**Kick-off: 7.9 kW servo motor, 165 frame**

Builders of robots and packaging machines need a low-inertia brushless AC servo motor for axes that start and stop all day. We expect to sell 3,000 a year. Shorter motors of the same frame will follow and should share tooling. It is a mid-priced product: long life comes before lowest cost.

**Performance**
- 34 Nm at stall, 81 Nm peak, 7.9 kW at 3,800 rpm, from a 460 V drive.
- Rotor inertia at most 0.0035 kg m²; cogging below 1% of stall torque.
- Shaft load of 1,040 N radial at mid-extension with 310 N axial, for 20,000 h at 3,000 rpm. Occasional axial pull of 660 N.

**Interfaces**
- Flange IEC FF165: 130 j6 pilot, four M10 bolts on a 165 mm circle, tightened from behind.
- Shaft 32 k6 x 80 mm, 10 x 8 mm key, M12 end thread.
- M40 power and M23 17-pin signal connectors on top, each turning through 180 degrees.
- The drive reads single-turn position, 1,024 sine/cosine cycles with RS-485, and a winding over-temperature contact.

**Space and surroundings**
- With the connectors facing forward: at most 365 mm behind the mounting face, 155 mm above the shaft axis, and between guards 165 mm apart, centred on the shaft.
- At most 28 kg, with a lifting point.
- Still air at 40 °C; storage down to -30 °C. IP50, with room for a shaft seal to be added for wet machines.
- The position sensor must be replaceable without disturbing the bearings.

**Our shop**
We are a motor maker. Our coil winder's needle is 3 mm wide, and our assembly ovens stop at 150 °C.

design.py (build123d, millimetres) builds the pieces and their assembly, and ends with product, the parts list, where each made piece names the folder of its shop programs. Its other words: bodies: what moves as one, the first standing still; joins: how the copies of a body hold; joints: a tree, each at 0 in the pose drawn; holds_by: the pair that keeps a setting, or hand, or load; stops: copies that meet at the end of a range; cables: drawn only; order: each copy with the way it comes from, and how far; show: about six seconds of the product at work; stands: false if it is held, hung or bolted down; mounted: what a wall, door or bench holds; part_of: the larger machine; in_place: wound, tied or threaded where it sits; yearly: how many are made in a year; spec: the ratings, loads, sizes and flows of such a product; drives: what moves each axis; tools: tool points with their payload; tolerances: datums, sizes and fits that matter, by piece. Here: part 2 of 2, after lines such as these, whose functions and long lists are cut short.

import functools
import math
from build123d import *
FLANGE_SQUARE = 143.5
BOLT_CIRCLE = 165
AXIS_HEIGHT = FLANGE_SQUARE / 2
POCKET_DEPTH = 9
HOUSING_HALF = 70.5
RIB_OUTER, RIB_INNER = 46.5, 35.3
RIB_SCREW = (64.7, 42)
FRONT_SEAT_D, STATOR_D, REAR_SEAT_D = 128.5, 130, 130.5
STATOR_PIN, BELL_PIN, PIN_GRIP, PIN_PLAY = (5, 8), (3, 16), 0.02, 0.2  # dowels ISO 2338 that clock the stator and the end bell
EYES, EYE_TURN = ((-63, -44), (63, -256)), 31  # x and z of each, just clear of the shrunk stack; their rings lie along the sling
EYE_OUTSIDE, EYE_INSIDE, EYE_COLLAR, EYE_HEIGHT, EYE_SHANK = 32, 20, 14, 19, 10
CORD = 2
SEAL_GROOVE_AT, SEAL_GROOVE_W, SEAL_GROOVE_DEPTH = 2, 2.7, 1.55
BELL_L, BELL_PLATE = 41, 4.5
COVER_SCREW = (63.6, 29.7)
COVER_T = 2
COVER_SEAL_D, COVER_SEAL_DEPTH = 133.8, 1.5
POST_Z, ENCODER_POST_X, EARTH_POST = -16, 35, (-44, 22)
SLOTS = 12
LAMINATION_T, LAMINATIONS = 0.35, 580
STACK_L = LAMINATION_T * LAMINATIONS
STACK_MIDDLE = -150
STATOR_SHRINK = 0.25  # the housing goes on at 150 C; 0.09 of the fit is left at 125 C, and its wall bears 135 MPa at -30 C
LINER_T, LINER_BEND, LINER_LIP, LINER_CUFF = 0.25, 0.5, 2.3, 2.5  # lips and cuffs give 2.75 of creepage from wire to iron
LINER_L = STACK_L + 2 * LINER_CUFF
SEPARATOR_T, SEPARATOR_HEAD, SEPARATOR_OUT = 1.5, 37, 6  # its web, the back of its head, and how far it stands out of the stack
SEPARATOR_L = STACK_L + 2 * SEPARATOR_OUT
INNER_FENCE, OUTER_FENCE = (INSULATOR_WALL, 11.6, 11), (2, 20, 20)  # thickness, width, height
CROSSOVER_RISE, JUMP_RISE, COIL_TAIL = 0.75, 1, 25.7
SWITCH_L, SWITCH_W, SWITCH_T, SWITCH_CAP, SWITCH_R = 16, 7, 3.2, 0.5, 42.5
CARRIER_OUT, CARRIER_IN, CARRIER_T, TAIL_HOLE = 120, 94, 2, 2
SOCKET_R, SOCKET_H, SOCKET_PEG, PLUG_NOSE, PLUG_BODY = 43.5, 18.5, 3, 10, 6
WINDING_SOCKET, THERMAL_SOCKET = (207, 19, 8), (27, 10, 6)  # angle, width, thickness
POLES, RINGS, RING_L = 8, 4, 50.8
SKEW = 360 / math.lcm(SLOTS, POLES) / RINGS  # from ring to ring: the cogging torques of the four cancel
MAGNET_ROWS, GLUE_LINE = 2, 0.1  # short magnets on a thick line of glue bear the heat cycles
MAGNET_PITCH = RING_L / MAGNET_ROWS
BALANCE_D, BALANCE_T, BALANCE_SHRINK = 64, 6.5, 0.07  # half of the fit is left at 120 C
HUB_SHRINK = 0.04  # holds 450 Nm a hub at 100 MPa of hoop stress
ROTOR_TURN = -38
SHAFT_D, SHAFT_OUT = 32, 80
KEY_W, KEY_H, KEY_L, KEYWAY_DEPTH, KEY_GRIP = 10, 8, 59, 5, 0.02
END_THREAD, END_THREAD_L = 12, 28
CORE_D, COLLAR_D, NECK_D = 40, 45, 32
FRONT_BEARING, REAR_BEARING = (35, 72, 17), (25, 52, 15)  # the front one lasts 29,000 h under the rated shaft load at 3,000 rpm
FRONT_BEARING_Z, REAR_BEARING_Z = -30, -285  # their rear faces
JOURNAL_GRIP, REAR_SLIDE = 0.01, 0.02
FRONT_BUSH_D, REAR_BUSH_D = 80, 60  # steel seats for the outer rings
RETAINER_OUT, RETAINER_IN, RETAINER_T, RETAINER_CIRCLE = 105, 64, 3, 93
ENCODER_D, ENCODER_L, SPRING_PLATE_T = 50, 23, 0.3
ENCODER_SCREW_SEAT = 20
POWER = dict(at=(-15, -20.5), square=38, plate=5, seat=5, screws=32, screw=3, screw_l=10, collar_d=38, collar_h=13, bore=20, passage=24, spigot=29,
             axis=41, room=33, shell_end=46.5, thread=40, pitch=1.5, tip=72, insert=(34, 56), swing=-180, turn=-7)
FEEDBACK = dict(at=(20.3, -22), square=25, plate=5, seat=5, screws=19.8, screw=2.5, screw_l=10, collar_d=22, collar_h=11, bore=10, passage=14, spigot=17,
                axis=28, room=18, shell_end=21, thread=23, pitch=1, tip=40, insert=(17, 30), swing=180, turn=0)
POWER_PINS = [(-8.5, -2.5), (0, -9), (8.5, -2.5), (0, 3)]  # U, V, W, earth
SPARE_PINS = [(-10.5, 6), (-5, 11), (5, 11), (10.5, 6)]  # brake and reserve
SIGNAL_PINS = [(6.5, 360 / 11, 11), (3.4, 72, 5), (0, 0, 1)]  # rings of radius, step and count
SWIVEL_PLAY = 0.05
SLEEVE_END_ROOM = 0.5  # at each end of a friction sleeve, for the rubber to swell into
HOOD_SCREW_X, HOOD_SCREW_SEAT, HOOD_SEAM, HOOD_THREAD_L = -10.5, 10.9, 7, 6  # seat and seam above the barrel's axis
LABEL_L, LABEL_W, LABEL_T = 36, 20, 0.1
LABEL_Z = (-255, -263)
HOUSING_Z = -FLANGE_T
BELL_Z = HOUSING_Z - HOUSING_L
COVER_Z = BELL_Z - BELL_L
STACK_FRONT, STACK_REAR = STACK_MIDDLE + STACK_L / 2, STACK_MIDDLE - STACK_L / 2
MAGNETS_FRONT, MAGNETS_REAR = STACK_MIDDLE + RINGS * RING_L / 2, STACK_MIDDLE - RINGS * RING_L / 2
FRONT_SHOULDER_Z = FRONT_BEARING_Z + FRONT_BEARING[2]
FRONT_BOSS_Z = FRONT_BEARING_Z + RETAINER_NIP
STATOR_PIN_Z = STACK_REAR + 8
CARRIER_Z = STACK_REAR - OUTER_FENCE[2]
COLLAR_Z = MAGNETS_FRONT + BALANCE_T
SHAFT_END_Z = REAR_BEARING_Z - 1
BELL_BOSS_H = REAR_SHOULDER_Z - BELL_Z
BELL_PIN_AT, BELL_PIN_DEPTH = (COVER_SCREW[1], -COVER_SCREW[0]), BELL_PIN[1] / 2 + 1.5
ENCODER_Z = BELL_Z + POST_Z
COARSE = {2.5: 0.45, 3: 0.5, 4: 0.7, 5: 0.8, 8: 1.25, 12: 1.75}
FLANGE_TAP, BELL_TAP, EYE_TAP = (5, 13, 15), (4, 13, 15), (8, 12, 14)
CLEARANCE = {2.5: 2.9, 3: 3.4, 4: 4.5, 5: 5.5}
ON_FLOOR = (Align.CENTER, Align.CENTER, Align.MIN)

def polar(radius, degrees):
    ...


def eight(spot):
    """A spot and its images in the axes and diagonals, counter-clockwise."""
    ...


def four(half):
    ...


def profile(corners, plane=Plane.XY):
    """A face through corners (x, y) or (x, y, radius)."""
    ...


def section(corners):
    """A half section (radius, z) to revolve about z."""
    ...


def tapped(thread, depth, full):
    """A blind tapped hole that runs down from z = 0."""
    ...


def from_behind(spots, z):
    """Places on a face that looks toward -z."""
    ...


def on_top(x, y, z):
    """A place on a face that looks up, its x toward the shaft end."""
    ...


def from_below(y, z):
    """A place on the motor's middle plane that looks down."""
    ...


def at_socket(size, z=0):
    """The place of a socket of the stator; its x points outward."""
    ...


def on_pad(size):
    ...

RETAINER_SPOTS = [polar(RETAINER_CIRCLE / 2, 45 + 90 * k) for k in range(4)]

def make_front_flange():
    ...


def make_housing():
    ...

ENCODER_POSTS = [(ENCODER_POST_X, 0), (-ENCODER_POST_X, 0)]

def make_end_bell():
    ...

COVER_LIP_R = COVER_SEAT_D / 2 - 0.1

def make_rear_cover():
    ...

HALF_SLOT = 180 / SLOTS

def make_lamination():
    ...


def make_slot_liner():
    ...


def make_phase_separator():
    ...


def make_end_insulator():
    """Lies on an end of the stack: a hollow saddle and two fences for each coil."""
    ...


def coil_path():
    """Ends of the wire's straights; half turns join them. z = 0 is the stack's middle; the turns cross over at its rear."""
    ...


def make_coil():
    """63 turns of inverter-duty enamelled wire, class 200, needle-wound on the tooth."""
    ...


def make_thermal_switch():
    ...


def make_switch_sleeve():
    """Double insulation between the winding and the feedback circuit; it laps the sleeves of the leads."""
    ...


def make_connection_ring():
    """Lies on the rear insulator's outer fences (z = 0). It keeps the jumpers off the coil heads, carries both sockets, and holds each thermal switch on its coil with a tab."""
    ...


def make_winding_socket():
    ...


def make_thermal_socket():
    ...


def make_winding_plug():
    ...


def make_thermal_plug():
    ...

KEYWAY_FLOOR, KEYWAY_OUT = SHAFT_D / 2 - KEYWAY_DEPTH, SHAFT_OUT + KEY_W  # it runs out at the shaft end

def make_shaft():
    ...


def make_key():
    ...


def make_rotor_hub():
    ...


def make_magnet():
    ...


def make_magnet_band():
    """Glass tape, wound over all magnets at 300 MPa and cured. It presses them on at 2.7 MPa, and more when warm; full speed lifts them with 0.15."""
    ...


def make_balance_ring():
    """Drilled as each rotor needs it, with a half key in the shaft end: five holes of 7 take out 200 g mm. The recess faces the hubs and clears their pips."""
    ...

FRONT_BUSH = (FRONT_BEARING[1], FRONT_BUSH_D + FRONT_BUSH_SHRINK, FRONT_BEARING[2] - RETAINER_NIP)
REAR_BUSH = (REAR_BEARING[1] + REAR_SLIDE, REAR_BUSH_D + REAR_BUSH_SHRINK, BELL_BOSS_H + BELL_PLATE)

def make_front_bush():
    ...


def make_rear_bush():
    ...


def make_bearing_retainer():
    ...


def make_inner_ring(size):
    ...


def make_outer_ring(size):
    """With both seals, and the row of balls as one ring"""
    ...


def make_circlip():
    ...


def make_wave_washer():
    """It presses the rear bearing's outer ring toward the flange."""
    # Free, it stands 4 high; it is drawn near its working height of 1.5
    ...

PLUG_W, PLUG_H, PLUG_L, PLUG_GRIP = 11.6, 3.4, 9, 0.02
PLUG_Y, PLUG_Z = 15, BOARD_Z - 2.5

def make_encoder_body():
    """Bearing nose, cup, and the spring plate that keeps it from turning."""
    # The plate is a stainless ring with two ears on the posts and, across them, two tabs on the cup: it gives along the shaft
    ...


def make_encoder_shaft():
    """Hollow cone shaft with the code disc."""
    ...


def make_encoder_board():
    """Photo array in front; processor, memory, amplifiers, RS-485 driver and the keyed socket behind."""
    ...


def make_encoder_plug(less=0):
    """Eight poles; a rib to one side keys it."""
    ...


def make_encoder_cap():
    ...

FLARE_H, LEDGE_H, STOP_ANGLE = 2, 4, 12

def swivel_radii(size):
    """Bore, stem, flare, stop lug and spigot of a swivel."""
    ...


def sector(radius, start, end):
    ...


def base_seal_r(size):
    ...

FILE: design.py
def connector_base(size):
    """Square flange with its socket, and the track that limits the swivel to half a turn."""
    _, stem, flare, lug, spigot = swivel_radii(size)
    half, collar, top, seal = size["square"] / 2, size["collar_d"] / 2, size["collar_h"], base_seal_r(size)
    with BuildPart() as base:
        extrude(profile([(x, y, size["screw"] - 0.3) for x, y in four(half)]), amount=size["plate"], dir=(0, 0, 1))
        if size is POWER:
            revolve(section([(0, 1), (collar + 3.6, 1), (collar + 3.6, size["plate"]), (collar + 1.8, size["plate"] + 0.1, 1.5), (collar + 1.5, top, 0.8), (0, top)]), Axis.Z)
        else:
            revolve(section([(0, 1), (half + 4, 1), (half + 4, size["plate"] - 1), (collar + 0.5, top, 2), (0, top)]), Axis.Z)
        extrude(profile([(x, y, size["screw"] - 0.3) for x, y in four(half)]), amount=top, dir=(0, 0, 1), mode=Mode.INTERSECT)
        with Locations(four(size["screws"] / 2)):
            Cylinder(CLEARANCE[size["screw"]] / 2, 20, mode=Mode.SUBTRACT)
            with Locations((0, 0, size["seat"])):
                Cylinder(size["screw"] + 0.4, top, align=ON_FLOOR, mode=Mode.SUBTRACT)
        revolve(section([(0, 0), (flare + 0.1, 0), (flare + 0.1, FLARE_H), (stem + SWIVEL_PLAY, FLARE_H), (stem + SWIVEL_PLAY, LEDGE_H),
                         (spigot + SWIVEL_PLAY, LEDGE_H), (spigot + SWIVEL_PLAY, top), (0, top)]), Axis.Z, mode=Mode.SUBTRACT)
        revolve(section([(seal - 0.2, 0), (seal + 1.8, 0), (seal + 1.8, 1.15), (seal - 0.2, 1.15)]), Axis.Z, mode=Mode.SUBTRACT)
        extrude(sector(lug + 0.1, min(size["swing"], 0) - STOP_ANGLE, max(size["swing"], 0) + STOP_ANGLE), amount=FLARE_H, dir=(0, 0, 1), mode=Mode.SUBTRACT)
    return base.part


def swivel_levels(size):
    """Top of the friction sleeve's seat and middle of the swivel's seal."""
    return LEDGE_H + (size["collar_h"] - LEDGE_H) * 0.4, size["collar_h"] - 1.8


@functools.cache
def swivel_spigot(power):
    """The elbow's stem: flared under the base, with a stop lug and seats for sleeve and seal."""
    size = POWER if power else FEEDBACK
    _, stem, flare, lug, spigot = swivel_radii(size)
    (sleeve, seal), top, neck = swivel_levels(size), size["collar_h"] + SWIVEL_PLAY, size["collar_d"] / 2 - 1.2
    with BuildPart() as part:
        revolve(section([(0, 0.4), (flare, 0.4), (flare, FLARE_H - SWIVEL_PLAY), (stem, FLARE_H - SWIVEL_PLAY), (stem, LEDGE_H + SWIVEL_PLAY),
                         (spigot - 0.8, LEDGE_H + SWIVEL_PLAY), (spigot - 0.8, sleeve), (spigot, sleeve), (spigot, seal - 1), (spigot - 1.15, seal - 1),
                         (spigot - 1.15, seal + 1), (spigot, seal + 1), (spigot, top), (neck, top), (neck, top + 4), (0, top + 4)]), Axis.Z)
        extrude(Pos(0, 0, 0.4) * sector(lug, -STOP_ANGLE, STOP_ANGLE), amount=FLARE_H - SWIVEL_PLAY - 0.4, dir=(0, 0, 1))
    return part.part


def along_barrel(size, x=0):
    return Plane((x, 0, size["axis"]), x_dir=(0, 1, 0), z_dir=(1, 0, 0))


@functools.cache
def elbow_room(power):
    """The way of the leads through an elbow."""
    size = POWER if power else FEEDBACK
    with BuildPart() as room:
        Cylinder(size["bore"] / 2, size["axis"], align=ON_FLOOR)
        with Locations(along_barrel(size, -size["bore"] / 2)):
            Cylinder(size["room"] * 0.42, 80, align=ON_FLOOR)
        with Locations(along_barrel(size, size["insert"][0])):
            Cylinder(size["room"] / 2, 80, align=ON_FLOOR)
    return room.part


def make_power_base():
    return connector_base(POWER)


def make_feedback_base():
    return connector_base(FEEDBACK)


def make_power_elbow():
    axis, foot, body_r, barrel_r, crown_r, cheek, block_end = POWER["axis"], 15.5, 19, 21.2, 25, 16.5, 32
    top, seam, seam_w, lid_screws = axis + barrel_r, axis + 10.5, 0.4, [(27.5, 15.8), (27.5, -15.8)]
    with BuildSketch() as upright:  # with a raised back and two blended ribs
        Circle(body_r)
        add(sector(body_r + 0.8, 148, 212))
        with Locations([polar(body_r - 2, a) for a in (62, -62)]):
            Circle(2.6)
        fillet(upright.vertices().filter_by(lambda v: v.X > 0 and abs(v.Y) > 1 and abs(math.hypot(v.X, v.Y) - body_r) < 0.01), 3)
    with BuildPart() as elbow:
        extrude(Pos(0, 0, foot) * upright.sketch, amount=top - foot)
        extrude(profile([(-cheek, top), (-cheek, axis - 13, 3), (-7, axis - barrel_r, 3), (7, axis - barrel_r, 3), (cheek, axis - 13, 3), (cheek, top)], Plane.YZ),
                amount=block_end, dir=(1, 0, 0))
        for x, y in lid_screws:  # the bosses of the lid's screws run out into the cheeks
            side = math.copysign(1, y)
            plans = [[(12, 10), (12, cheek - 0.3), (x - 1, cheek + bulge, 6), (block_end, cheek + bulge, 3), (block_end, 10)] for bulge in (-0.2, 3.5, 3.5)]
            loft([profile([(c[0], side * c[1], *c[2:]) for c in plan], Plane.XY.offset(z)) for plan, z in zip(plans, (axis - 12, axis, top))], ruled=True)
        with BuildSketch(Plane.YZ):  # the crown of the lid
            with Locations((0, top - crown_r)):
                Circle(crown_r)
                Rectangle(2 * crown_r, top, align=(Align.CENTER, Align.MAX))
        extrude(amount=50, both=True, mode=Mode.INTERSECT)
        revolve(profile([(block_end - 1, axis), (POWER["shell_end"], axis), (POWER["shell_end"], top - 0.1, 0.8), (block_end - 1, top - 0.1)], Plane.XZ),
                Axis((0, 0, axis), (1, 0, 0)))
        with BuildSketch(Plane.XY.offset(seam)):  # seam of the lid, round the back and along the cheeks
            Rectangle(2 * lid_screws[0][0], 50)
            Circle(body_r - seam_w, mode=Mode.SUBTRACT)
            Rectangle(block_end, 2 * (cheek - seam_w), align=(Align.MIN, Align.CENTER), mode=Mode.SUBTRACT)
        extrude(amount=seam_w, mode=Mode.SUBTRACT)
        with Locations([(block_end - 5, side * (cheek + 0.5), axis - 13) for side in (-1, 1)]):  # pockets under the bosses
            Box(6, 6, 5, mode=Mode.SUBTRACT)
        for x, y, seat in [(*spot, axis + 10) for spot in lid_screws] + [(-14.5, 0, top - 2.6)]:
            with Locations((x, y, seat)):
                Cylinder(4.5 if y else 3.5, 15, align=ON_FLOOR, mode=Mode.SUBTRACT)
                add(pan_head(3))
        add(swivel_spigot(True))
        add(elbow_room(True), mode=Mode.SUBTRACT)
    return elbow.part


@functools.cache
def feedback_shell():
    """Upright and hood as one. The raised back is narrow, and its flanks are hollow over the base's screws."""
    axis, foot, body_r, barrel_r, back, back_half = FEEDBACK["axis"], 13.2, 11.3, 13, -14, 7.1
    top = axis + barrel_r
    with BuildSketch() as plan:
        Circle(body_r)
        add(profile([(0, -back_half), (0, back_half), (back, back_half, 3), (back, -back_half, 3)]))
        fillet(plan.vertices().filter_by(lambda v: v.X < 0 and abs(abs(v.Y) - back_half) < 0.01 and math.hypot(v.X, v.Y) < body_r + 0.01), 2.5)
    with BuildPart() as shell:
        revolve(profile([(back - 1, axis), (FEEDBACK["shell_end"], axis), (FEEDBACK["shell_end"], top, 0.6), (back - 1, top)], Plane.XZ), Axis((0, 0, axis), (1, 0, 0)))
        with BuildSketch():  # behind the seam the barrel is trimmed to the upright
            add(plan.sketch)
            Polygon((30, -15), (30, 15), (2, 15), (-6.5, 9), (-6.5, -9), (2, -15), align=None)
        extrude(amount=top + 1, mode=Mode.INTERSECT)
        extrude(Pos(0, 0, foot) * plan.sketch, amount=axis - foot)
        with BuildSketch(Plane.XY.offset(foot)):  # the back starts a little above the foot
            Circle(20)
            Circle(body_r, mode=Mode.SUBTRACT)
        extrude(amount=1.5, mode=Mode.SUBTRACT)
        add(swivel_spigot(False))
        add(elbow_room(False), mode=Mode.SUBTRACT)
    return shell.part


def below_seam():
    """The hood meets the upright on a slant."""
    axis = FEEDBACK["axis"]
    return Solid.extrude(profile([(-20, 0), (20, 0), (20, axis - 14), (11.5, axis - 14), (3, axis - 7), (-8.5, axis + HOOD_SEAM), (-20, axis + HOOD_SEAM)], Plane.XZ.offset(20)), (0, 40, 0))


def make_feedback_elbow():
    with BuildPart() as elbow:
        add(feedback_shell())
        add(below_seam(), mode=Mode.INTERSECT)
        with Locations((HOOD_SCREW_X, 0, FEEDBACK["axis"] + HOOD_SEAM)):
            add(tapped(FEEDBACK["screw"], HOOD_THREAD_L, HOOD_THREAD_L + 1), mode=Mode.SUBTRACT)
    return elbow.part


def make_feedback_hood():
    """It carries the barrel, and goes on after the base's screws. Its front reaches down over the upright's nose"""
    with BuildPart() as hood:
        add(feedback_shell())
        add(below_seam(), mode=Mode.SUBTRACT)
        with Locations((HOOD_SCREW_X, 0, FEEDBACK["axis"] + HOOD_SCREW_SEAT)):
            Cylinder(2.8, 5, align=ON_FLOOR, mode=Mode.SUBTRACT)
            Cylinder(CLEARANCE[FEEDBACK["screw"]] / 2, 10, mode=Mode.SUBTRACT)
    return hood.part


def connector_barrel(size, thread_l, collar):
    """The plated coupling thread (M40 x 1.5 or M23 x 1), with its collar, seal groove, three flats and the keying notch. z runs along it."""
    r, pitch, root, tip, room = size["thread"] / 2, size["pitch"], size["shell_end"], size["tip"], size["room"] / 2
    start, depth = tip - 2 - thread_l, 0.55 * pitch
    crests = [c for k in range(round(thread_l / pitch)) for c in ((r - depth, start + k * pitch), (r, start + (k + 0.4) * pitch), (r, start + (k + 0.6) * pitch))]
    with BuildPart() as barrel:
        revolve(section([(room - 1, size["insert"][0]), (room, size["insert"][0]), (room, root), (r + 0.8, root), (r + 0.8, root + collar), (r - 0.2, root + collar),
                         (r - 0.2, start - 2.5), (r - 1.3, start - 2.5), (r - 1.3, start - 0.5), *crests,
                         (r - depth, tip - 2), (r - depth, tip - 0.4), (r - depth - 0.4, tip), (room + 1, tip), (room + 1, size["insert"][1]), (room - 1, size["insert"][1])]), Axis.Z)
        with Locations((0, 0, start - 0.4)):
            with PolarLocations(r - depth + 0.05, 3, start_angle=40):
                Box(2, r, thread_l + 1, align=(Align.MIN, Align.CENTER, Align.MIN), mode=Mode.SUBTRACT)
        with Locations((0, 0, root)):  # two notches in the collar
            with PolarLocations(r - 0.4, 2, start_angle=-40):
                Box(2, r / 6, collar, align=(Align.MIN, Align.CENTER, Align.MIN), mode=Mode.SUBTRACT)
        with Locations((0, 0, tip)):
            with Locations((-r, 0, 0)):
                Box(8, 2.5, 2.5, rotation=(45, 0, 0), mode=Mode.SUBTRACT)
    return barrel.part


def make_power_barrel():
    return connector_barrel(POWER, 13.5, 3.5)


def make_feedback_barrel():
    return connector_barrel(FEEDBACK, 11, 2)


def signal_spots():
    return [polar(radius, 90 + step * k) for radius, step, count in SIGNAL_PINS for k in range(count)]


def connector_insert(size, holes):
    """Contact carrier."""
    with BuildPart() as insert:
        with BuildSketch(Plane.XY.offset(size["insert"][0])):
            Circle(size["room"] / 2 - 1)
            for spots, diameter in holes:
                with Locations(spots):
                    Circle(diameter / 2, mode=Mode.SUBTRACT)
        extrude(amount=size["insert"][1] - size["insert"][0])
    return insert.part


def make_power_insert():
    return connector_insert(POWER, [(POWER_PINS, 5), (SPARE_PINS, 3)])


def make_feedback_insert():
    return connector_insert(FEEDBACK, [(signal_spots(), 1.8)])


def contact(size, pin, body):
    """Crimp pin."""
    rear, front = size["insert"]
    with BuildPart() as part:
        revolve(section([(0, rear - 2), (body / 2, rear - 2), (body / 2, front), (pin / 2, front), (pin / 2, size["tip"] - 3.5),
                         (pin / 4, size["tip"] - 3), (0, size["tip"] - 3)]), Axis.Z)
    return part.part


def make_power_pin():
    return contact(POWER, 3.6, 5)


def make_spare_pin():
    return contact(POWER, 2, 3)


def make_signal_pin():
    return contact(FEEDBACK, 1, 1.8)


def friction_sleeve(size):
    """Squeezed between stem and socket, it holds the angle that the elbow is set to."""
    spigot, low, high = size["spigot"] / 2, LEDGE_H + SLEEVE_END_ROOM, swivel_levels(size)[0] - SLEEVE_END_ROOM
    with BuildPart() as sleeve:
        revolve(section([(spigot - 0.9, low), (spigot + SWIVEL_PLAY, low), (spigot + SWIVEL_PLAY, high), (spigot - 0.9, high)]), Axis.Z)
    return sleeve.part


def make_power_sleeve():
    return friction_sleeve(POWER)


def make_feedback_sleeve():
    return friction_sleeve(FEEDBACK)


# ======================================================================== standard parts
def make_o_ring(bore, cord):
    with BuildPart() as ring:
        Torus((bore + cord) / 2, cord / 2)
    return ring.part


def shank(d, length):
    return section([(0, 0), (d / 2, 0), (d / 2, 0.12 * d - length), (0.38 * d, -length), (0, -length)])


def make_socket_screw(d, length):
    head, key = {4: (7, 3), 5: (8.5, 4)}[d]
    with BuildPart() as screw:
        revolve(section([(0, 0), (head / 2, 0), (head / 2, 0.9 * d), (0.45 * head, d), (0, d)]), Axis.Z)
        revolve(shank(d, length), Axis.Z)
        with BuildSketch(Plane.XY.offset(d)):
            RegularPolygon(key / 2, 6, major_radius=False)
        extrude(amount=-0.55 * d, mode=Mode.SUBTRACT)
    return screw.part


@functools.cache
def pan_head(d):
    head, high = {2.5: (5, 2.1), 3: (5.6, 2.4), 4: (8, 3.1)}[d]
    with BuildPart() as part:
        revolve(section([(0, 0), (head / 2, 0), (head / 2, 0.72 * high, 0.3 * d), (0.22 * head, high), (0, high)]), Axis.Z)
        for plane in (Plane.XZ, Plane.YZ):
            extrude(profile([(-0.55 * d, high), (-0.15 * d, 0.35 * high), (0.15 * d, 0.35 * high), (0.55 * d, high)], plane), amount=0.11 * d, both=True, mode=Mode.SUBTRACT)
    return part.part


def make_pan_screw(d, length):
    with BuildPart() as screw:
        add(pan_head(d))
        revolve(shank(d, length), Axis.Z)
    return screw.part


def make_dowel(d, length):
    with BuildPart() as pin:
        Cylinder(d / 2, length, align=ON_FLOOR)
        chamfer(pin.edges().filter_by(GeomType.CIRCLE), 0.1 * d)
    return pin.part


def make_lifting_eye():
    wire = (EYE_OUTSIDE - EYE_INSIDE) / 4
    with BuildPart() as eye:
        revolve(section([(0, 0), (EYE_COLLAR / 2, 0), (EYE_COLLAR / 2, 6, 2.5), (0, 7.5)]), Axis.Z)
        revolve(shank(EYE_TAP[0], EYE_SHANK), Axis.Z)
        with Locations((0, 0, EYE_HEIGHT)):
            Torus(EYE_INSIDE / 2 + wire, wire, rotation=(90, 0, 0))
    return eye.part


LUG_T, LUG_L, EARTH_WASHER_T = 0.8, 15, 0.5


def make_earth_washer():  # DIN 137 spring washer, pressed flat
    with BuildPart() as washer:
        with BuildSketch():
            Circle(4.5)
            Circle(2.15, mode=Mode.SUBTRACT)
        extrude(amount=EARTH_WASHER_T)
    return washer.part


def make_earth_lug():
    with BuildPart() as lug:
        with BuildSketch():
            Circle(4)
            Rectangle(LUG_L, 4, align=(Align.MIN, Align.CENTER))
            Circle(2.15, mode=Mode.SUBTRACT)
        extrude(amount=LUG_T)
        with BuildSketch(Plane.YZ.offset(LUG_L)):
            with Locations((0, 2.6)):
                Circle(2.5)
                Circle(1.7, mode=Mode.SUBTRACT)
        extrude(amount=-7)
    return lug.part


def make_label(length=LABEL_L, width=LABEL_W):
    with BuildPart() as label:
        with BuildSketch():
            RectangleRounded(length, width, 3)
        extrude(amount=LABEL_T)
    return label.part


# ======================================================================== places
MOTOR = Location(Plane((0, 0, AXIS_HEIGHT), x_dir=(-1, 0, 0), z_dir=(0, 1, 0)))
ROTOR = MOTOR * Rot(0, 0, ROTOR_TURN)
BELL = MOTOR * Pos(0, 0, BELL_Z)
ENCODER = MOTOR * Pos(0, 0, ENCODER_Z)
POWER_BASE, FEEDBACK_BASE = BELL * on_pad(POWER), BELL * on_pad(FEEDBACK)
POWER_SWIVEL, FEEDBACK_SWIVEL = POWER_BASE * Rot(0, 0, POWER["turn"]), FEEDBACK_BASE * Rot(0, 0, FEEDBACK["turn"])
POWER_AXIS, FEEDBACK_AXIS = POWER_SWIVEL * Location(along_barrel(POWER)), FEEDBACK_SWIVEL * Location(along_barrel(FEEDBACK))
FIRST_TOOTH = 180
TEETH = [MOTOR * Pos(0, 0, STACK_REAR) * Rot(0, 0, FIRST_TOOTH + 2 * HALF_SLOT * k) for k in range(SLOTS)]
RING_PLACES = [ROTOR * Pos(0, 0, MAGNETS_FRONT - RING_L * (k + 1)) * Rot(0, 0, SKEW * k) for k in range(RINGS)]
# One thermal switch a phase, each pressed on the fourth layer of a rear coil head by the connection ring
SWITCH_TEETH = (9, 11, 4)
SWITCH_ANGLES = [(FIRST_TOOTH + 2 * HALF_SLOT * k) % 360 for k in SWITCH_TEETH]
SWITCH_DROP = OUTER_FENCE[2] - SWITCH_CAP - SWITCH_T / 2
SWITCHES = [TEETH[k] * Pos(SWITCH_R, 0, -SWITCH_DROP) for k in SWITCH_TEETH]
WINDING_FOOT, THERMAL_FOOT = (MOTOR * at_socket(size, CARRIER_Z - CARRIER_T) for size in (WINDING_SOCKET, THERMAL_SOCKET))
WINDING_MOUTH, THERMAL_MOUTH = WINDING_FOOT * Pos(0, 0, -SOCKET_H), THERMAL_FOOT * Pos(0, 0, -SOCKET_H)
EARTH_TURN = 55
EARTH = BELL * Pos(*EARTH_POST, POST_Z) * Rot(0, 0, EARTH_TURN) * Rot(180, 0, 0)
SEAL_MIDDLE = SEAL_GROOVE_AT + SEAL_GROOVE_W / 2
# Bore and cord; FKM, since the case reaches 125 C. All are squeezed 22 to 25%
O_RINGS = {"Front seal": (125, CORD), "Rear seal": (127, CORD), "Power base seal": (28, 1.5), "Feedback base seal": (18, 1.5)}
COVER_RING = 126  # stretched 2% on the cover's lip, so that it stays there

if __name__ == "__main__":
    lamination, liner, insulator, coil = make_lamination(), make_slot_liner(), make_end_insulator(), make_coil()
    hub, magnet, balance_ring = make_rotor_hub(), make_magnet(), make_balance_ring()
    flange_screw, bell_screw, cover_screw, retainer_screw = make_socket_screw(5, 16), make_socket_screw(4, 16), make_pan_screw(4, 10), make_pan_screw(4, 10)
    power_screw, feedback_screw, plate_screw = make_pan_screw(3, POWER["screw_l"]), make_pan_screw(2.5, FEEDBACK["screw_l"]), make_pan_screw(3, 6)
    power_pin, spare_pin, signal_pin, label, lifting_eye = make_power_pin(), make_spare_pin(), make_signal_pin(), make_label(), make_lifting_eye()
    separator, switch, switch_sleeve = make_phase_separator(), make_thermal_switch(), make_switch_sleeve()
    assembly = Compound(children=[
        MOTOR * make_front_flange(),  # Front flange-1
        MOTOR * Pos(0, 0, HOUSING_Z) * make_housing(),  # Housing-1
        BELL * make_end_bell(),  # End bell-1
        MOTOR * Pos(0, 0, COVER_Z) * make_rear_cover(),  # Rear cover-1
        *[MOTOR * Pos(0, 0, STACK_REAR + LAMINATION_T * k) * lamination for k in range(LAMINATIONS)],  # Lamination
        *[tooth * Pos(0, 0, -LINER_CUFF) * Rot(0, 0, HALF_SLOT) * liner for tooth in TEETH],  # Slot liner
        MOTOR * Pos(0, 0, STACK_FRONT) * insulator,  # End insulator-1
        MOTOR * Pos(0, 0, STACK_REAR) * Rot(180, 0, 0) * insulator,  # End insulator-2
        *[tooth * Pos(0, 0, STACK_L / 2) * coil for tooth in TEETH],  # Coil
        *[tooth * Pos(0, 0, -SEPARATOR_OUT) * Rot(0, 0, HALF_SLOT) * separator for tooth in TEETH],  # Phase separator
        *[place * switch for place in SWITCHES],  # Thermal switch
        *[place * switch_sleeve for place in SWITCHES],  # Switch sleeve
        MOTOR * Pos(0, 0, CARRIER_Z) * make_connection_ring(),  # Connection ring-1
        WINDING_FOOT * make_winding_socket(),  # Winding socket-1
        THERMAL_FOOT * make_thermal_socket(),  # Thermal socket-1
        WINDING_MOUTH * make_winding_plug(),  # Winding plug-1
        THERMAL_MOUTH * make_thermal_plug(),  # Thermal plug-1
        ROTOR * make_shaft(),  # Shaft-1
        ROTOR * Pos(0, KEYWAY_FLOOR + KEY_H / 2, SHAFT_OUT - KEY_L / 2) * make_key(),  # Key-1
        *[place * hub for place in RING_PLACES],  # Rotor hub
        *[place * Pos(0, 0, MAGNET_PITCH * row) * Rot(0, 0, 360 / POLES * k) * magnet for place in RING_PLACES for row in range(MAGNET_ROWS) for k in range(POLES)],  # Magnet
        ROTOR * Pos(0, 0, MAGNETS_REAR) * make_magnet_band(),  # Magnet band-1
        ROTOR * Pos(0, 0, COLLAR_Z) * Rot(180, 0, 0) * balance_ring,  # Balance ring-1
        ROTOR * Pos(0, 0, MAGNETS_REAR - BALANCE_T) * balance_ring,  # Balance ring-2
        MOTOR * Pos(0, 0, FRONT_BOSS_Z) * make_front_bush(),  # Front bush-1
        BELL * Pos(0, 0, -BELL_PLATE) * make_rear_bush(),  # Rear bush-1
        ROTOR * Pos(0, 0, FRONT_BEARING_Z) * make_inner_ring(FRONT_BEARING),  # Front bearing inner-1
        MOTOR * Pos(0, 0, FRONT_BEARING_Z) * make_outer_ring(FRONT_BEARING),  # Front bearing outer-1
        ROTOR * Pos(0, 0, REAR_BEARING_Z) * make_inner_ring(REAR_BEARING),  # Rear bearing inner-1
        MOTOR * Pos(0, 0, REAR_BEARING_Z) * make_outer_ring(REAR_BEARING),  # Rear bearing outer-1
        ROTOR * Pos(0, 0, FRONT_SHOULDER_Z) * make_circlip(),  # Circlip-1
        MOTOR * Pos(0, 0, FRONT_BEARING_Z - RETAINER_T) * make_bearing_retainer(),  # Bearing retainer-1
        BELL * Pos(0, 0, -BELL_PLATE) * make_wave_washer(),  # Wave washer-1
        ENCODER * make_encoder_body(),  # Encoder body-1
        ENCODER * make_encoder_shaft(),  # Encoder shaft-1
        ENCODER * make_encoder_board(),  # Encoder board-1
        ENCODER * make_encoder_cap(),  # Encoder cap-1
        ENCODER * Pos(0, PLUG_Y, PLUG_Z) * make_encoder_plug(),  # Encoder plug-1
        ROTOR * Pos(0, 0, SHAFT_END_Z - ENCODER_SCREW_SEAT) * Rot(180, 0, 0) * make_socket_screw(5, 40),  # Encoder screw-1
        POWER_BASE * make_power_base(),  # Power base-1
        POWER_SWIVEL * make_power_elbow(),  # Power elbow-1
        POWER_BASE * make_power_sleeve(),  # Power sleeve-1
        POWER_BASE * Pos(0, 0, swivel_levels(POWER)[1]) * make_o_ring(POWER["spigot"] - 2.3, 1.5),  # Power swivel seal-1
        POWER_AXIS * make_power_barrel(),  # Power barrel-1
        POWER_AXIS * make_power_insert(),  # Power insert-1
        *[POWER_AXIS * Pos(spot) * power_pin for spot in POWER_PINS],  # Power pin
        *[POWER_AXIS * Pos(spot) * spare_pin for spot in SPARE_PINS],  # Spare pin
        FEEDBACK_BASE * make_feedback_base(),  # Feedback base-1
        FEEDBACK_SWIVEL * make_feedback_elbow(),  # Feedback elbow-1
        FEEDBACK_SWIVEL * make_feedback_hood(),  # Feedback hood-1
        FEEDBACK_SWIVEL * Pos(HOOD_SCREW_X, 0, FEEDBACK["axis"] + HOOD_SCREW_SEAT) * make_pan_screw(2.5, 8),  # Hood screw-1
        FEEDBACK_BASE * make_feedback_sleeve(),  # Feedback sleeve-1
        FEEDBACK_BASE * Pos(0, 0, swivel_levels(FEEDBACK)[1]) * make_o_ring(FEEDBACK["spigot"] - 2.3, 1.5),  # Feedback swivel seal-1
        FEEDBACK_AXIS * make_feedback_barrel(),  # Feedback barrel-1
        FEEDBACK_AXIS * make_feedback_insert(),  # Feedback insert-1
        *[FEEDBACK_AXIS * Pos(spot) * signal_pin for spot in signal_spots()],  # Signal pin
        MOTOR * Pos(0, 0, HOUSING_Z - SEAL_MIDDLE) * make_o_ring(*O_RINGS["Front seal"]),  # Front seal-1
        BELL * Pos(0, 0, SEAL_MIDDLE) * make_o_ring(*O_RINGS["Rear seal"]),  # Rear seal-1
        MOTOR * Pos(0, 0, COVER_Z + COVER_SEAL_DEPTH / 2) * make_o_ring(2 * COVER_LIP_R, CORD),  # Cover seal-1
        POWER_BASE * Pos(0, 0, 0.55) * make_o_ring(*O_RINGS["Power base seal"]),  # Power base seal-1
        FEEDBACK_BASE * Pos(0, 0, 0.55) * make_o_ring(*O_RINGS["Feedback base seal"]),  # Feedback base seal-1
        *[MOTOR * Pos(x, y, -POCKET_DEPTH) * flange_screw for x, y in eight(RIB_SCREW)],  # Flange screw
        *[BELL * place * bell_screw for place in from_behind(eight(RIB_SCREW), -BELL_PLATE)],  # Bell screw
        *[MOTOR * place * cover_screw for place in from_behind(eight(COVER_SCREW), COVER_Z - COVER_T)],  # Cover screw
        *[MOTOR * place * retainer_screw for place in from_behind(RETAINER_SPOTS, FRONT_BEARING_Z - RETAINER_T)],  # Retainer screw
        *[ENCODER * place * plate_screw for place in from_behind(ENCODER_POSTS, -SPRING_PLATE_T)],  # Spring plate screw
        *[POWER_BASE * Pos(x, y, POWER["seat"]) * power_screw for x, y in four(POWER["screws"] / 2)],  # Power screw
        *[FEEDBACK_BASE * Pos(x, y, FEEDBACK["seat"]) * feedback_screw for x, y in four(FEEDBACK["screws"] / 2)],  # Feedback screw
        EARTH * make_earth_lug(),  # Earth lug-1
        EARTH * Pos(0, 0, LUG_T) * make_earth_washer(),  # Earth washer-1
        EARTH * Pos(0, 0, LUG_T + EARTH_WASHER_T) * make_pan_screw(4, 8),  # Earth screw-1
        MOTOR * from_below(STATOR_PIN[1] - HOUSING_HALF, STATOR_PIN_Z) * make_dowel(*STATOR_PIN),  # Stator dowel-1
        BELL * Pos(*BELL_PIN_AT, -BELL_PIN[1] / 2) * make_dowel(*BELL_PIN),  # Bell dowel-1
        *[MOTOR * on_top(x, RIB_OUTER, z) * Rot(0, 0, -EYE_TURN) * lifting_eye for x, z in EYES],  # Lifting eye
        MOTOR * Pos(-HOUSING_HALF, 0, LABEL_Z[0]) * Rot(0, -90, 0) * label,  # Warning label-1
        MOTOR * Pos(HOUSING_HALF, 0, LABEL_Z[1]) * Rot(0, 90, 0) * label,  # Warning label-2
        MOTOR * from_below(-HOUSING_HALF, STACK_MIDDLE) * make_label(50, 90),  # Rating plate-1
    ])


# ======================================================================== wiring
# Rails. Power: three phases of up to 460 V from the drive, 22.6 A rms at stall and 94 A crest, on M40 pins U, V, W and 4 mm2 leads to the winding plug.
#   Each phase has four coils of 63 turns in parallel, joined in star: 1.5 Nm an ampere rms and 355 V between lines at 3,800 rpm, warm.
#   From the winding socket the phases run round the connection ring as a twisted bundle, each crimped to the starts of its coils; links join the finishes.
#   All are sleeved, laced to the ring and impregnated with it, which relieves the joints.
#   Earth: M40 pin to the lug on the end bell. The brake and reserve pins are unused.
# Encoder: 9 V, 80 mA from the drive on M23 pins 11 and 12; sine 1 and 2, cosine 3 and 4, RS-485 data 5 and 6.
# Thermal switches: three in series, normally closed, through the thermal plug to M23 pins 13 and 14 and the drive's input.
#   Their PTFE leads lie in glass sleeving up to their own socket, opposite the winding's. Fuses, current limit and the stop circuit are the drive's.
# Losses at 7.9 kW: iron 270 W, copper 100, magnets and bearings 40; case and mounting plate shed them at 122 C in air of 40 C.
TAIL_Z = STACK_REAR - COIL_TAIL
LEAD_D, STAR_D, SIGNAL_D, SLEEVED_D, LEAD_BEND = 3.2, 2.2, 1, 1.6, 11.5
TWIST_R, POLE_PITCH = 2, 5.7
PHASE_LANES = ((42, 44, 165, 0), (42, 48, 170, 1), (52, 49, 155, -2))  # end of the straight below the pad; radius, angle and lift beside the encoder
FIRST_FED, FIRST_STAR = 3, 2  # the teeth at which the bundle and the star links begin


def world(place, point=(0, 0, 0)):
    return [round(v, 3) for v in (place * Pos(point)).position]


def toward(place, direction):
    return [round(v, 4) for v in ((place * Pos(direction)).position - place.position).normalized()]


def via(point, direction, place=MOTOR, body="stator"):
    return [body, world(place, point), toward(place, direction)]


def round_bore(radius, angle, z, way=1):
    """A point of a lead that runs round the axis, counter-clockwise if way is 1."""
    return via((*polar(radius, angle), z), (*polar(way, angle + 90), 0))


def tail(tooth, end):
    """Radius and angle of a coil's start (0) or finish (-1)."""
    point = coil_path()[end]
    return math.hypot(point.X, point.Y), FIRST_TOOTH + 2 * HALF_SLOT * tooth + math.degrees(math.atan2(point.Y, point.X))


def lane(radius, start, end, z):
    steps = max(round(abs(end - start) / 30), 1)
    return [round_bore(radius, start + (end - start) * k / steps, z, 1 if end > start else -1) for k in range(steps + 1)]


def down_elbow(size, base, body, pin, leg, bend, below=4):
    """From the back of a pin, round the elbow and down through the swivel."""
    level, place = size["axis"] + pin[1], base * Rot(0, 0, size["turn"])
    return [via((size["insert"][0] - 2, pin[0], level), (-1, 0, 0), place, body), via((leg[0] + bend, leg[1], level), (-1, 0, 0), place, body),
            via((*leg, level - bend), (0, 0, -1), place, body), via((*leg, -below), (0, 0, -1), base)]

def phase_lead(k):
    """From its pin, round the encoder and into the winding plug."""
    leg, pole = ((0, -5), (4, 0), (0, 5))[k], POLE_PITCH * (1, -1, 0)[k]
    x, z = POWER["at"][0] + leg[1], BELL_Z + POWER["at"][1] + leg[0]
    drop, (straight_to, radius, angle, lift) = PLUG_BODY + LEAD_BEND + (pole + POLE_PITCH) * 0.6, PHASE_LANES[k]
    level = CARRIER_Z - CARRIER_T - SOCKET_H - drop + lift
    return [*down_elbow(POWER, POWER_BASE, "power elbow", POWER_PINS[k], leg, LEAD_BEND), via((x, straight_to, z), (0, -1, 0)), round_bore(radius, angle, level),
            via((0, pole + PLUG_BODY - drop, -drop), (0, 1, 0), WINDING_MOUTH), via((0, pole, -PLUG_BODY), (0, 0, 1), WINDING_MOUTH)]


def earth_lead():
    return [*down_elbow(POWER, POWER_BASE, "power elbow", POWER_PINS[3], (-4.5, 0), LEAD_BEND), via((-18, 57, BELL_Z - 27), (*polar(1, 240), 0)),
            via((LUG_L, 0, 2.6), (-1, 0, 0), EARTH), via((LUG_L - 6, 0, 2.6), (-1, 0, 0), EARTH)]


BUNDLE_START = WINDING_SOCKET[0] + math.degrees(math.atan2(WINDING_SOCKET[1] / 2, SOCKET_R))


def strand(tooth, angle):
    """Where the bundle's lead for that tooth lies. It leaves the socket, swings out, and comes to the outside at each start of its phase."""
    radius, start = tail(tooth, 0)
    share = min((angle - BUNDLE_START) / 38, 1)
    middle = SOCKET_R + (radius - TWIST_R - SOCKET_R) * share * share * (3 - 2 * share)
    out, up = polar(TWIST_R, (angle - start) * SLOTS / 3)
    return Vector(*polar(middle + out, angle), TAIL_Z + up)


def jumper(tooth):
    """To that coil's start, from the last one of its phase or from the socket."""
    end = tail(tooth, 0)[1]
    start = tail(tooth - 3, 0)[1] if tooth >= FIRST_FED + 3 else BUNDLE_START
    steps = round((end - start) / 15)
    return [via(tuple(strand(tooth, a)), tuple(strand(tooth, a + 0.1) - strand(tooth, a))) for a in (start + (end - start) * k / steps for k in range(steps + 1))]


def star_link(tooth):
    return [round_bore(*tail(k, -1), TAIL_Z) for k in (tooth, tooth + 1)]


def signal_start(pin):
    spot = signal_spots()[pin - 1]
    return down_elbow(FEEDBACK, FEEDBACK_BASE, "feedback elbow", spot, (-0.35 * spot[1], 0.55 * spot[0]), 5, below=11)


def encoder_wire(pin, slot):
    return signal_start(pin) + [via((1.4 * (slot - 3.5), PLUG_Y + PLUG_L + y, PLUG_Z), (0, -1, 0), ENCODER) for y in (4, 0)]


def thermal_wire(pin, side):
    return signal_start(pin) + [via((0, 1.5 * side + 12, -PLUG_BODY - 7 + side), (0, -1, 0), THERMAL_MOUTH), via((0, 1.5 * side, -PLUG_BODY), (0, 0, 1), THERMAL_MOUTH)]


def switch_leads():
    """From the thermal socket through the three switches, and back to it."""
    angles = [THERMAL_SOCKET[0], *SWITCH_ANGLES, THERMAL_SOCKET[0] + 360]
    socket, switches = (THERMAL_FOOT * Pos(0, 0, -3), THERMAL_SOCKET[1] / 2), [(place, SWITCH_L / 2) for place in SWITCHES]
    ends = [socket, *switches, socket]
    return [[via((0, half, 0), (0, 1, 0), place), *(lane(SWITCH_R, a + 35, b - 35, STACK_REAR - SWITCH_DROP) if b - a > 80 else []), via((0, -next_half, 0), (0, 1, 0), following)]
            for (place, half), (following, next_half), a, b in zip(ends, ends[1:], angles, angles[1:])]


def cable(diameter, colour, through):
    return {"d": diameter, "finish": colour + " plastic", "through": through}


PHASE_COLOURS = ("brown", "black", "blue")
ENCODER_WIRES = ((4, "black"), (3, "#e89ab0"), (5, "grey"), (2, "brown"), (6, "#7a4aa0"), (1, "white"), (12, "blue"), (11, "red"))
CABLES = [*[cable(LEAD_D, colour, phase_lead(k)) for k, colour in enumerate(PHASE_COLOURS)], cable(LEAD_D, "green", earth_lead()),
          *[cable(LEAD_D, PHASE_COLOURS[2 - tooth % 3], jumper(tooth)) for tooth in range(FIRST_FED, FIRST_FED + SLOTS)],
          *[cable(STAR_D, "white", star_link(tooth)) for tooth in range(FIRST_STAR, FIRST_STAR + SLOTS - 1)],
          *[cable(SIGNAL_D, colour, encoder_wire(pin, slot)) for slot, (pin, colour) in enumerate(ENCODER_WIRES)],
          cable(SIGNAL_D, "yellow", thermal_wire(13, -1)), cable(SIGNAL_D, "yellow", thermal_wire(14, 1)), *[cable(SLEEVED_D, "yellow", way) for way in switch_leads()]]


# ======================================================================== product
def copies(name, count):
    return [f"{name}-{k + 1}" for k in range(count)]


def put(names, way=None, travel=0):
    return {"put": [names] if isinstance(names, str) else names, **({"from": way, "travel": travel} if way else {})}


def power_screws():
    """The rear pair goes straight in. The front pair lies under the barrel, and is driven with the elbow swung to its far stop"""
    under_barrel = {"path": [[0, 0, POWER["screw_l"] + 0.1], [0, 20, 0]]}
    return [{"put": [name], **under_barrel} if x > 0 else put(name, ABOVE, 70) for name, (x, _) in zip(copies("Power screw", 4), four(1))]


def made(folder, material, finish, **more):
    return {"folder": folder, "material": material, "finish": finish, **more}


def bought(name, material, finish, **more):
    return {"bought": name, "material": material, "finish": finish, **more}


def bands(*seats):
    """Diameter, z and tolerance of each round seat of a piece."""
    return {"features": [{"at": [diameter / 2, 0, z], "size": band} for diameter, z, band in seats]}


def screw(name):
    return {"bought": name, "finish": "blackened steel"}


AHEAD, BEHIND, ABOVE, BELOW = [0, 1, 0], [0, -1, 0], [0, 0, 1], [0, 0, -1]
KEY_SIDE = toward(ROTOR, (0, 1, 0))
BLACK = "#1d1d21 paint"
STACK, LINERS, COILS = copies("Lamination", LAMINATIONS), copies("Slot liner", SLOTS), copies("Coil", SLOTS)
SEPARATORS, HUBS, MAGNETS = copies("Phase separator", SLOTS), copies("Rotor hub", RINGS), copies("Magnet", RINGS * MAGNET_ROWS * POLES)
POWER_ELBOW = ["Power elbow-1", "Power swivel seal-1", "Power barrel-1", "Power insert-1", *copies("Power pin", 4), *copies("Spare pin", 4)]
FEEDBACK_ELBOW = ["Feedback elbow-1", "Feedback swivel seal-1"]
FEEDBACK_HOOD = ["Feedback hood-1", "Feedback barrel-1", "Feedback insert-1", *copies("Signal pin", 17)]
POWER_UNIT = "M40 8-pole swivelling angled power receptacle 630 V 55 A"
FEEDBACK_UNIT = "swivelling flange and elbow of an M23 angled signal receptacle"
HOOD_UNIT = "hood and insert of an M23 17-pole angled signal receptacle 125 V 3.6 A"
ENCODER_UNIT = "sine/cosine single-turn motor feedback encoder, 1024 cycles, RS-485, 9 V, to 125 C, cone shaft, spring plate for 0.75 of axial travel each way"
SWITCH_UNIT = "thermal switch 145 C normally closed 500 V 2.5 A in a double polyimide sleeve, reinforced insulation 4 kV"
FRONT_UNIT = "deep-groove ball bearing 6207-2RS C3 35 x 72 x 17, FKM seals, polyurea grease to 160 C"
REAR_UNIT = "deep-groove ball bearing 6205-2Z C3 25 x 52 x 15, polyurea grease to 160 C"

product = {
    "name": "AC servo motor, 165 frame, 7.9 kW",
    "yearly": 3000,
    "pieces": {
        "Front flange": made("front_flange", "aluminium A356", BLACK),
        "Housing": made("housing", "aluminium 6063-T6", BLACK),
        "End bell": made("end_bell", "aluminium A356", BLACK),
        "Rear cover": made("rear_cover", "aluminium A380", BLACK),
        "Lamination": made("lamination", "electrical steel M270-35A", "steel"),
        "Slot liner": bought("slot-liner film 0.25, PET faced with aramid paper on both sides, thermal class 155", "PET", "#e8e2cf plastic", grams=4.2, flexible=True),  # PET stands for it
        "Phase separator": made("phase_separator", "PPS-GF40", "#8a7a52 plastic"),
        "Connection ring": made("connection_ring", "PPS-GF40", "#3a3632 plastic"),
        "End insulator": made("end_insulator", "PPS-GF40", "#3a3632 plastic"),
        "Coil": made("coil", "copper", "copper", flexible=True),  # enamelled wire, pliant while it is wound and rigid once impregnated
        "Shaft": made("shaft", "alloy steel 42CrMo4", "steel"),
        "Key": made("key", "steel C45", "steel"),
        "Rotor hub": made("rotor_hub", "sintered steel", "steel"),
        "Balance ring": made("balance_ring", "brass C360", "brass"),
        "Front bush": made("front_bush", "steel C45", "steel"),
        "Rear bush": made("rear_bush", "steel C45", "steel"),
        "Bearing retainer": made("bearing_retainer", "mild steel S235", "zinc steel"),
        "Magnet": bought("NdFeB arc magnet N38UH, R32.6 x R28.6 x 25.2, epoxy-coated", "steel", "dark grey paint", grams=15.8),
        "Magnet band": bought("resin-impregnated glass banding tape 10 x 0.3, class H", "FR4", "#c9b36a plastic", grams=23, flexible=True),  # FR4 stands for it
        "Front bearing inner": bought(FRONT_UNIT, "bearing steel 100Cr6", "steel", grams=90),
        "Front bearing outer": bought(FRONT_UNIT, "bearing steel 100Cr6", "steel", grams=200),
        "Rear bearing inner": bought(REAR_UNIT, "bearing steel 100Cr6", "steel", grams=40),
        "Rear bearing outer": bought(REAR_UNIT, "bearing steel 100Cr6", "steel", grams=90),
        "Circlip": bought("circlip DIN 471 35 x 1.5", "spring steel", "blackened steel", grams=4, flexible=True),
        "Wave washer": bought("bearing preload wave spring washer 51 x 42 x 0.5, three waves, free height 4, 125 N at 1.5", "spring steel", "blackened steel", grams=3, flexible=True),
        "Thermal switch": bought(SWITCH_UNIT, "PPS-GF40", "white plastic", grams=2),
        "Switch sleeve": bought(SWITCH_UNIT, "PPSU", "#b8741a plastic", grams=0.3),  # PPSU stands for polyimide
        "Winding socket": bought("3-pole keyed socket with side tabs, 630 V 40 A, to 180 C", "PPS-GF40", "black plastic", grams=7),
        "Winding plug": bought("3-pole keyed latching plug for 4 mm2, 630 V 40 A, to 180 C", "PPS-GF40", "black plastic", grams=5),
        "Thermal socket": bought("2-pole keyed socket with side tabs, 500 V 3 A, to 180 C", "PPS-GF40", "white plastic", grams=1.5),
        "Thermal plug": bought("2-pole keyed latching plug, 500 V 3 A, to 180 C", "PPS-GF40", "white plastic", grams=1),
        "Encoder body": bought(ENCODER_UNIT, "aluminium 6061-T6", "aluminium", grams=90),
        "Encoder shaft": bought(ENCODER_UNIT, "stainless steel 303", "stainless steel", grams=35),
        "Encoder board": bought(ENCODER_UNIT, "FR4", "green plastic", grams=10),
        "Encoder cap": bought(ENCODER_UNIT, "PPS-GF40", "blue plastic", grams=7),
        "Encoder plug": bought("8-pole keyed encoder plug with crimp contacts, 50 V 1 A", "PBT-GF30 V0", "white plastic", grams=0.6),
        "Power base": bought(POWER_UNIT, "zinc", BLACK, grams=45),
        "Power elbow": bought(POWER_UNIT, "zinc", BLACK, grams=230),
        "Power sleeve": bought(POWER_UNIT, "rubber FKM", "black rubber", grams=0.4),
        "Power swivel seal": bought(POWER_UNIT, "rubber FKM", "black rubber", grams=0.3),
        "Power barrel": bought(POWER_UNIT, "brass C360", "nickel", grams=65),
        "Power insert": bought(POWER_UNIT, "PA6-GF30 V0", "#6f7350 plastic", grams=18),
        "Power pin": bought(POWER_UNIT, "brass C360", "gold", grams=5),
        "Spare pin": bought(POWER_UNIT, "brass C360", "gold", grams=1.7),
        "Feedback base": bought(FEEDBACK_UNIT, "zinc", BLACK, grams=20),
        "Feedback elbow": bought(FEEDBACK_UNIT, "zinc", BLACK, grams=40, threads=[{
            "male": False, "d": FEEDBACK["screw"], "pitch": COARSE[FEEDBACK["screw"]],
            "from": [HOOD_SCREW_X, 0, FEEDBACK["axis"] + HOOD_SEAM], "to": [HOOD_SCREW_X, 0, FEEDBACK["axis"] + HOOD_SEAM - HOOD_THREAD_L]}]),
        "Feedback hood": bought(HOOD_UNIT, "zinc", BLACK, grams=35),
        "Feedback sleeve": bought(FEEDBACK_UNIT, "rubber FKM", "black rubber", grams=0.1),
        "Feedback swivel seal": bought(FEEDBACK_UNIT, "rubber FKM", "black rubber", grams=0.2),
        "Feedback barrel": bought(HOOD_UNIT, "brass C360", "nickel", grams=20),
        "Feedback insert": bought(HOOD_UNIT, "PBT-GF30 V0", "#6f7350 plastic", grams=3),
        "Signal pin": bought(HOOD_UNIT, "brass C360", "gold", grams=0.35),
        **{name: {"bought": f"ORING {bore:g}x{cord:g}", "material": "rubber FKM"} for name, (bore, cord) in O_RINGS.items()},
        "Cover seal": bought(f"O-ring {COVER_RING} x {CORD} FKM, drawn as stretched", "rubber FKM", "black rubber", grams=2.3),
        "Flange screw": screw("ISO4762 M5x16"), "Bell screw": screw("ISO4762 M4x16"), "Cover screw": screw("ISO7045 M4x10"),
        "Power screw": screw("ISO7045 M3x10"), "Feedback screw": screw("ISO7045 M2.5x10"), "Hood screw": screw("ISO7045 M2.5x8"),
        "Retainer screw": {"bought": "ISO7045 M4x10"}, "Spring plate screw": {"bought": "ISO7045 M3x6"},
        "Encoder screw": {"bought": "ISO4762 M5x40"}, "Earth screw": {"bought": "ISO7045 M4x8"},
        "Stator dowel": {"bought": "ISO2338 {}x{}".format(*STATOR_PIN)}, "Bell dowel": {"bought": "ISO2338 {}x{}".format(*BELL_PIN)},
        "Earth washer": {"bought": "DIN137 M4"},
        "Earth lug": bought("crimp ring terminal M4, 4 mm2", "copper", "tin", grams=1.2),
        "Lifting eye": bought("narrow-shoulder lifting eye bolt M8, eye 32 x 20", "steel C45", "blackened steel", grams=28,
                              threads=[{"male": True, "d": EYE_TAP[0], "pitch": COARSE[EYE_TAP[0]], "from": [0, 0, 0], "to": [0, 0, -EYE_SHANK]}]),
        "Warning label": bought("self-adhesive hot-surface label 36 x 20", "PET", "white plastic", grams=0.1),
        "Rating plate": bought("self-adhesive aluminium foil rating plate 90 x 50", "aluminium 1050-H14", "aluminium", grams=1.2),
    },
    "bodies": {
        "stator": ["Housing-1"],
        "rotor": ["Shaft-1", "Key-1", *HUBS, *MAGNETS, "Magnet band-1", *copies("Balance ring", 2), "Front bearing inner-1", "Rear bearing inner-1",
                  "Circlip-1", "Encoder shaft-1", "Encoder screw-1"],
        "power elbow": POWER_ELBOW,
        "feedback elbow": [*FEEDBACK_ELBOW, *FEEDBACK_HOOD, "Hood screw-1"],
    },
    "joins": [
        *[[a, b, "glue"] for a, b in zip(STACK, STACK[1:])],  # bonding varnish
        *[[name, "Housing-1", "press"] for name in STACK],  # the housing is shrunk on, and holds 2,500 Nm at 125 C
        ["Stator dowel-1", "Housing-1", "press"], ["Bell dowel-1", "Housing-1", "press"],
        ["Front bush-1", "Front flange-1", "press"], ["Rear bush-1", "End bell-1", "press"],
        *[[name, STACK[0], "glue"] for name in LINERS],
        ["End insulator-1", STACK[-1], "glue"], ["End insulator-2", STACK[0], "glue"],
        *[[name, insulator, "glue"] for name in COILS for insulator in copies("End insulator", 2)],
        *[[name, liner, "glue"] for name, liner in zip(SEPARATORS, LINERS)],
        *[[name, "Connection ring-1", "glue"] for name in copies("Switch sleeve", 3)],
        ["Connection ring-1", "End insulator-2", "glue"],
        *[[f"{name} socket-1", "Connection ring-1", "glue"] for name in ("Winding", "Thermal")],
        *[[f"{name} plug-1", f"{name} socket-1", "press"] for name in ("Winding", "Thermal")],  # their contacts grip and a latch holds each
        # The key is pressed in; hubs, rings and bearings go on warm
        *[[name, "Shaft-1", "press"] for name in ["Key-1", *HUBS, *copies("Balance ring", 2), "Front bearing inner-1", "Rear bearing inner-1"]],
        *[[name, HUBS[k // (MAGNET_ROWS * POLES)], "glue"] for k, name in enumerate(MAGNETS)],
        *[[name, "Magnet band-1", "glue"] for name in MAGNETS],
        ["Circlip-1", "Shaft-1", "snap"],
        ["Encoder board-1", "Encoder body-1", "glue"], ["Encoder cap-1", "Encoder body-1", "glue"],
        ["Encoder plug-1", "Encoder board-1", "press"],  # its contacts grip and a catch holds it
        *[[name, "Housing-1", "glue"] for name in ("Warning label-1", "Warning label-2", "Rating plate-1")],
    ],
    "joints": [
        {"name": "shaft", "type": "hinge", "on": "stator", "moves": "rotor", "at": world(MOTOR, (0, 0, FRONT_BEARING_Z + FRONT_BEARING[2] / 2)), "axis": AHEAD},
        {"name": "power swivel", "type": "hinge", "on": "stator", "moves": "power elbow", "at": world(POWER_BASE, (0, 0, LEDGE_H + 4)), "axis": ABOVE,
         "range": [POWER["swing"] - POWER["turn"], -POWER["turn"]], "holds_by": ["Power sleeve-1", "Power elbow-1"]},
        {"name": "feedback swivel", "type": "hinge", "on": "stator", "moves": "feedback elbow", "at": world(FEEDBACK_BASE, (0, 0, LEDGE_H + 3)), "axis": ABOVE,
         "range": [0, FEEDBACK["swing"]], "holds_by": ["Feedback sleeve-1", "Feedback elbow-1"]},
    ],
    "stops": [{"joint": f"{name.lower()} swivel", "at": at - size["turn"], "between": [f"{name} elbow-1", f"{name} base-1"]}
              for name, size in (("Power", POWER), ("Feedback", FEEDBACK)) for at in (0, size["swing"])],
    # 34 Nm holds at stall and falls to 19.9 Nm at 3,800 rpm
    "drives": [{"joint": "shaft", "by": ["Coil-1", "Magnet-1"], "rated": 34, "peak": 81, "speed": 3800 * 6, "brake": False}],
    # The payload is the radial load on the middle of the shaft end at 3,000 rpm
    "tools": [{"on": "Shaft-1", "at": world(MOTOR, (0, 0, SHAFT_OUT / 2)), "payload_kg": 106}],
    # Shrink and bearing fits lie about the sizes as drawn, so that each stays tight when hot
    "tolerances": {
        "Shaft": bands((FRONT_BEARING[0] + JOURNAL_GRIP, FRONT_BEARING_Z + FRONT_BEARING[2] / 2, "js5"), (CORE_D, STACK_MIDDLE, "js5"),
                       (REAR_BEARING[0] + JOURNAL_GRIP, REAR_BEARING_Z + REAR_BEARING[2] / 2, "js5")),
        "Rotor hub": bands((CORE_D - HUB_SHRINK, RING_L / 2, "JS7")),
        "Balance ring": bands((CORE_D - BALANCE_SHRINK, BALANCE_T / 2, "JS7")),
        "Housing": bands((STATOR_D, STACK_MIDDLE - HOUSING_Z, "JS7")),
        "Lamination": bands((STATOR_D + STATOR_SHRINK, LAMINATION_T / 2, [-0.07, 0.04])),
        "Front bush": bands((FRONT_BUSH[1], FRONT_BUSH[2] / 2, "js6")),
        "Rear bush": bands((REAR_BUSH[1], REAR_BUSH[2] / 2, "js6")),
        "Front flange": bands((FRONT_BUSH_D, FRONT_BOSS_Z + FRONT_BUSH[2] / 2, "JS6")),
        "End bell": bands((REAR_BUSH_D, BELL_BOSS_H / 2, "JS6")),
    },
    "cables": CABLES,
    # Threadlocker goes on every screw but the earth screw, and seals the stator's dowel. The stator is impregnated before it goes in.
    "order": [
        {"group": "wound stator", "steps": [
            put(STACK[0]), *[put(name, AHEAD, 5) for name in STACK[1:]], put(LINERS, AHEAD, LINER_L + 2),
            put("End insulator-1", AHEAD, 10), put("End insulator-2", BEHIND, 10),
            *[{"put": [name], "in_place": "wound"} for name in COILS], put(SEPARATORS, AHEAD, SEPARATOR_L + 20),
            *[put(pair, BEHIND, 15) for pair in map(list, zip(copies("Thermal switch", 3), copies("Switch sleeve", 3)))],
            put("Connection ring-1", BEHIND, 15), put(["Winding socket-1", "Thermal socket-1"], BEHIND, 10)]},
        {"group": "flange", "steps": [put("Front flange-1"), put("Front bush-1", BEHIND, 20), put("Front seal-1", BEHIND, 20)]},
        {"group": "rotor and flange", "steps": [
            put("Shaft-1"), put("Balance ring-1", BEHIND, 250), *[put(name, BEHIND, 245) for name in HUBS],
            *[put(name, toward(RING_PLACES[k // (MAGNET_ROWS * POLES)], (*polar(1, 360 / POLES * k), 0)), 15) for k, name in enumerate(MAGNETS)],
            {"put": ["Magnet band-1"], "in_place": "wound"}, put("Balance ring-2", BEHIND, 45), put("Bearing retainer-1", AHEAD, 120),
            put(["Front bearing inner-1", "Front bearing outer-1"], AHEAD, 115), put("Circlip-1", AHEAD, 95),
            put(["Rear bearing inner-1", "Rear bearing outer-1"], BEHIND, 25), put("@flange", AHEAD, 115), put(copies("Retainer screw", 4), BEHIND, 20)]},
        {"group": "bell", "steps": [put("End bell-1"), put("Rear bush-1", AHEAD, 20), put("Rear seal-1", AHEAD, 20), put("Wave washer-1", AHEAD, 25)]},
        {"group": "cover", "steps": [put("Rear cover-1"), put("Cover seal-1", AHEAD, 10)]},
        put("Housing-1"), put("Stator dowel-1", BELOW, 12), put("Bell dowel-1", BEHIND, 12), put("@wound stator", BEHIND, 270),
        put("@rotor and flange", AHEAD, 280), put(copies("Flange screw", 8), AHEAD, 25),
        put("@bell", BEHIND, 25), put(copies("Bell screw", 8), BEHIND, 55),
        put(["Encoder body-1", "Encoder shaft-1", "Encoder board-1", "Encoder cap-1"], BEHIND, 55), put("Encoder screw-1", BEHIND, 65),
        put(copies("Spring plate screw", 2), BEHIND, 40), put(["Power base seal-1", "Feedback base seal-1"], ABOVE, 10),
        # Each receptacle comes with its harness, whose plugs go down through the pad first; the hood waits beside its elbow, on its wires
        put(["Feedback base-1", "Feedback sleeve-1", *FEEDBACK_ELBOW], ABOVE, 15), put(copies("Feedback screw", 4), ABOVE, 45),
        put(FEEDBACK_HOOD, ABOVE, 30), put("Hood screw-1", ABOVE, 15),
        put(["Power base-1", "Power sleeve-1", *POWER_ELBOW], ABOVE, 45), *power_screws(),
        put("Earth lug-1", BEHIND, 35), put("Earth washer-1", BEHIND, 35), put("Earth screw-1", BEHIND, 40),
        put(["Winding plug-1", "Thermal plug-1"], BEHIND, 45), put("Encoder plug-1", ABOVE, 12),
        put("@cover", BEHIND, 15), put(copies("Cover screw", 8), BEHIND, 15),
        put(copies("Lifting eye", 2), ABOVE, 30), put("Key-1", KEY_SIDE, 15),
        put("Warning label-1", [1, 0, 0], 10), put("Warning label-2", [-1, 0, 0], 10), put("Rating plate-1", BELOW, 10),
    ],
    "show": [{"move": {"shaft": 90}, "seconds": 0.7}, {"move": {"shaft": -90}, "seconds": 0.8}, {"move": {"shaft": 1080}, "seconds": 2},
             {"move": {"power swivel": -120, "feedback swivel": 120}, "seconds": 1.2},
             {"move": {"power swivel": 0, "feedback swivel": 0, "shaft": 1440}, "seconds": 1.3}],
    "stands": False,
    "mounted": ["Front flange-1"],
    "part_of": "machine axis",
    "spec": {
        "size": [FLANGE_SQUARE, SHAFT_OUT - COVER_Z + COVER_T, None], "grams": 25400, "volts": 460, "watts": 7900, "ip": 50,
        "mates": [["Front flange-1", f"PCD {BOLT_CIRCLE}"], ["Shaft-1", f"M{END_THREAD}"]],
        "loads": [{"on": "Shaft-1", "newtons": 1040, "way": BELOW, "at": world(MOTOR, (0, 0, SHAFT_OUT / 2))},
                  {"on": "Shaft-1", "newtons": 660, "way": AHEAD, "at": world(MOTOR, (0, 0, SHAFT_OUT))}, {"joint": "shaft", "newton_metres": 81}],
    },
}
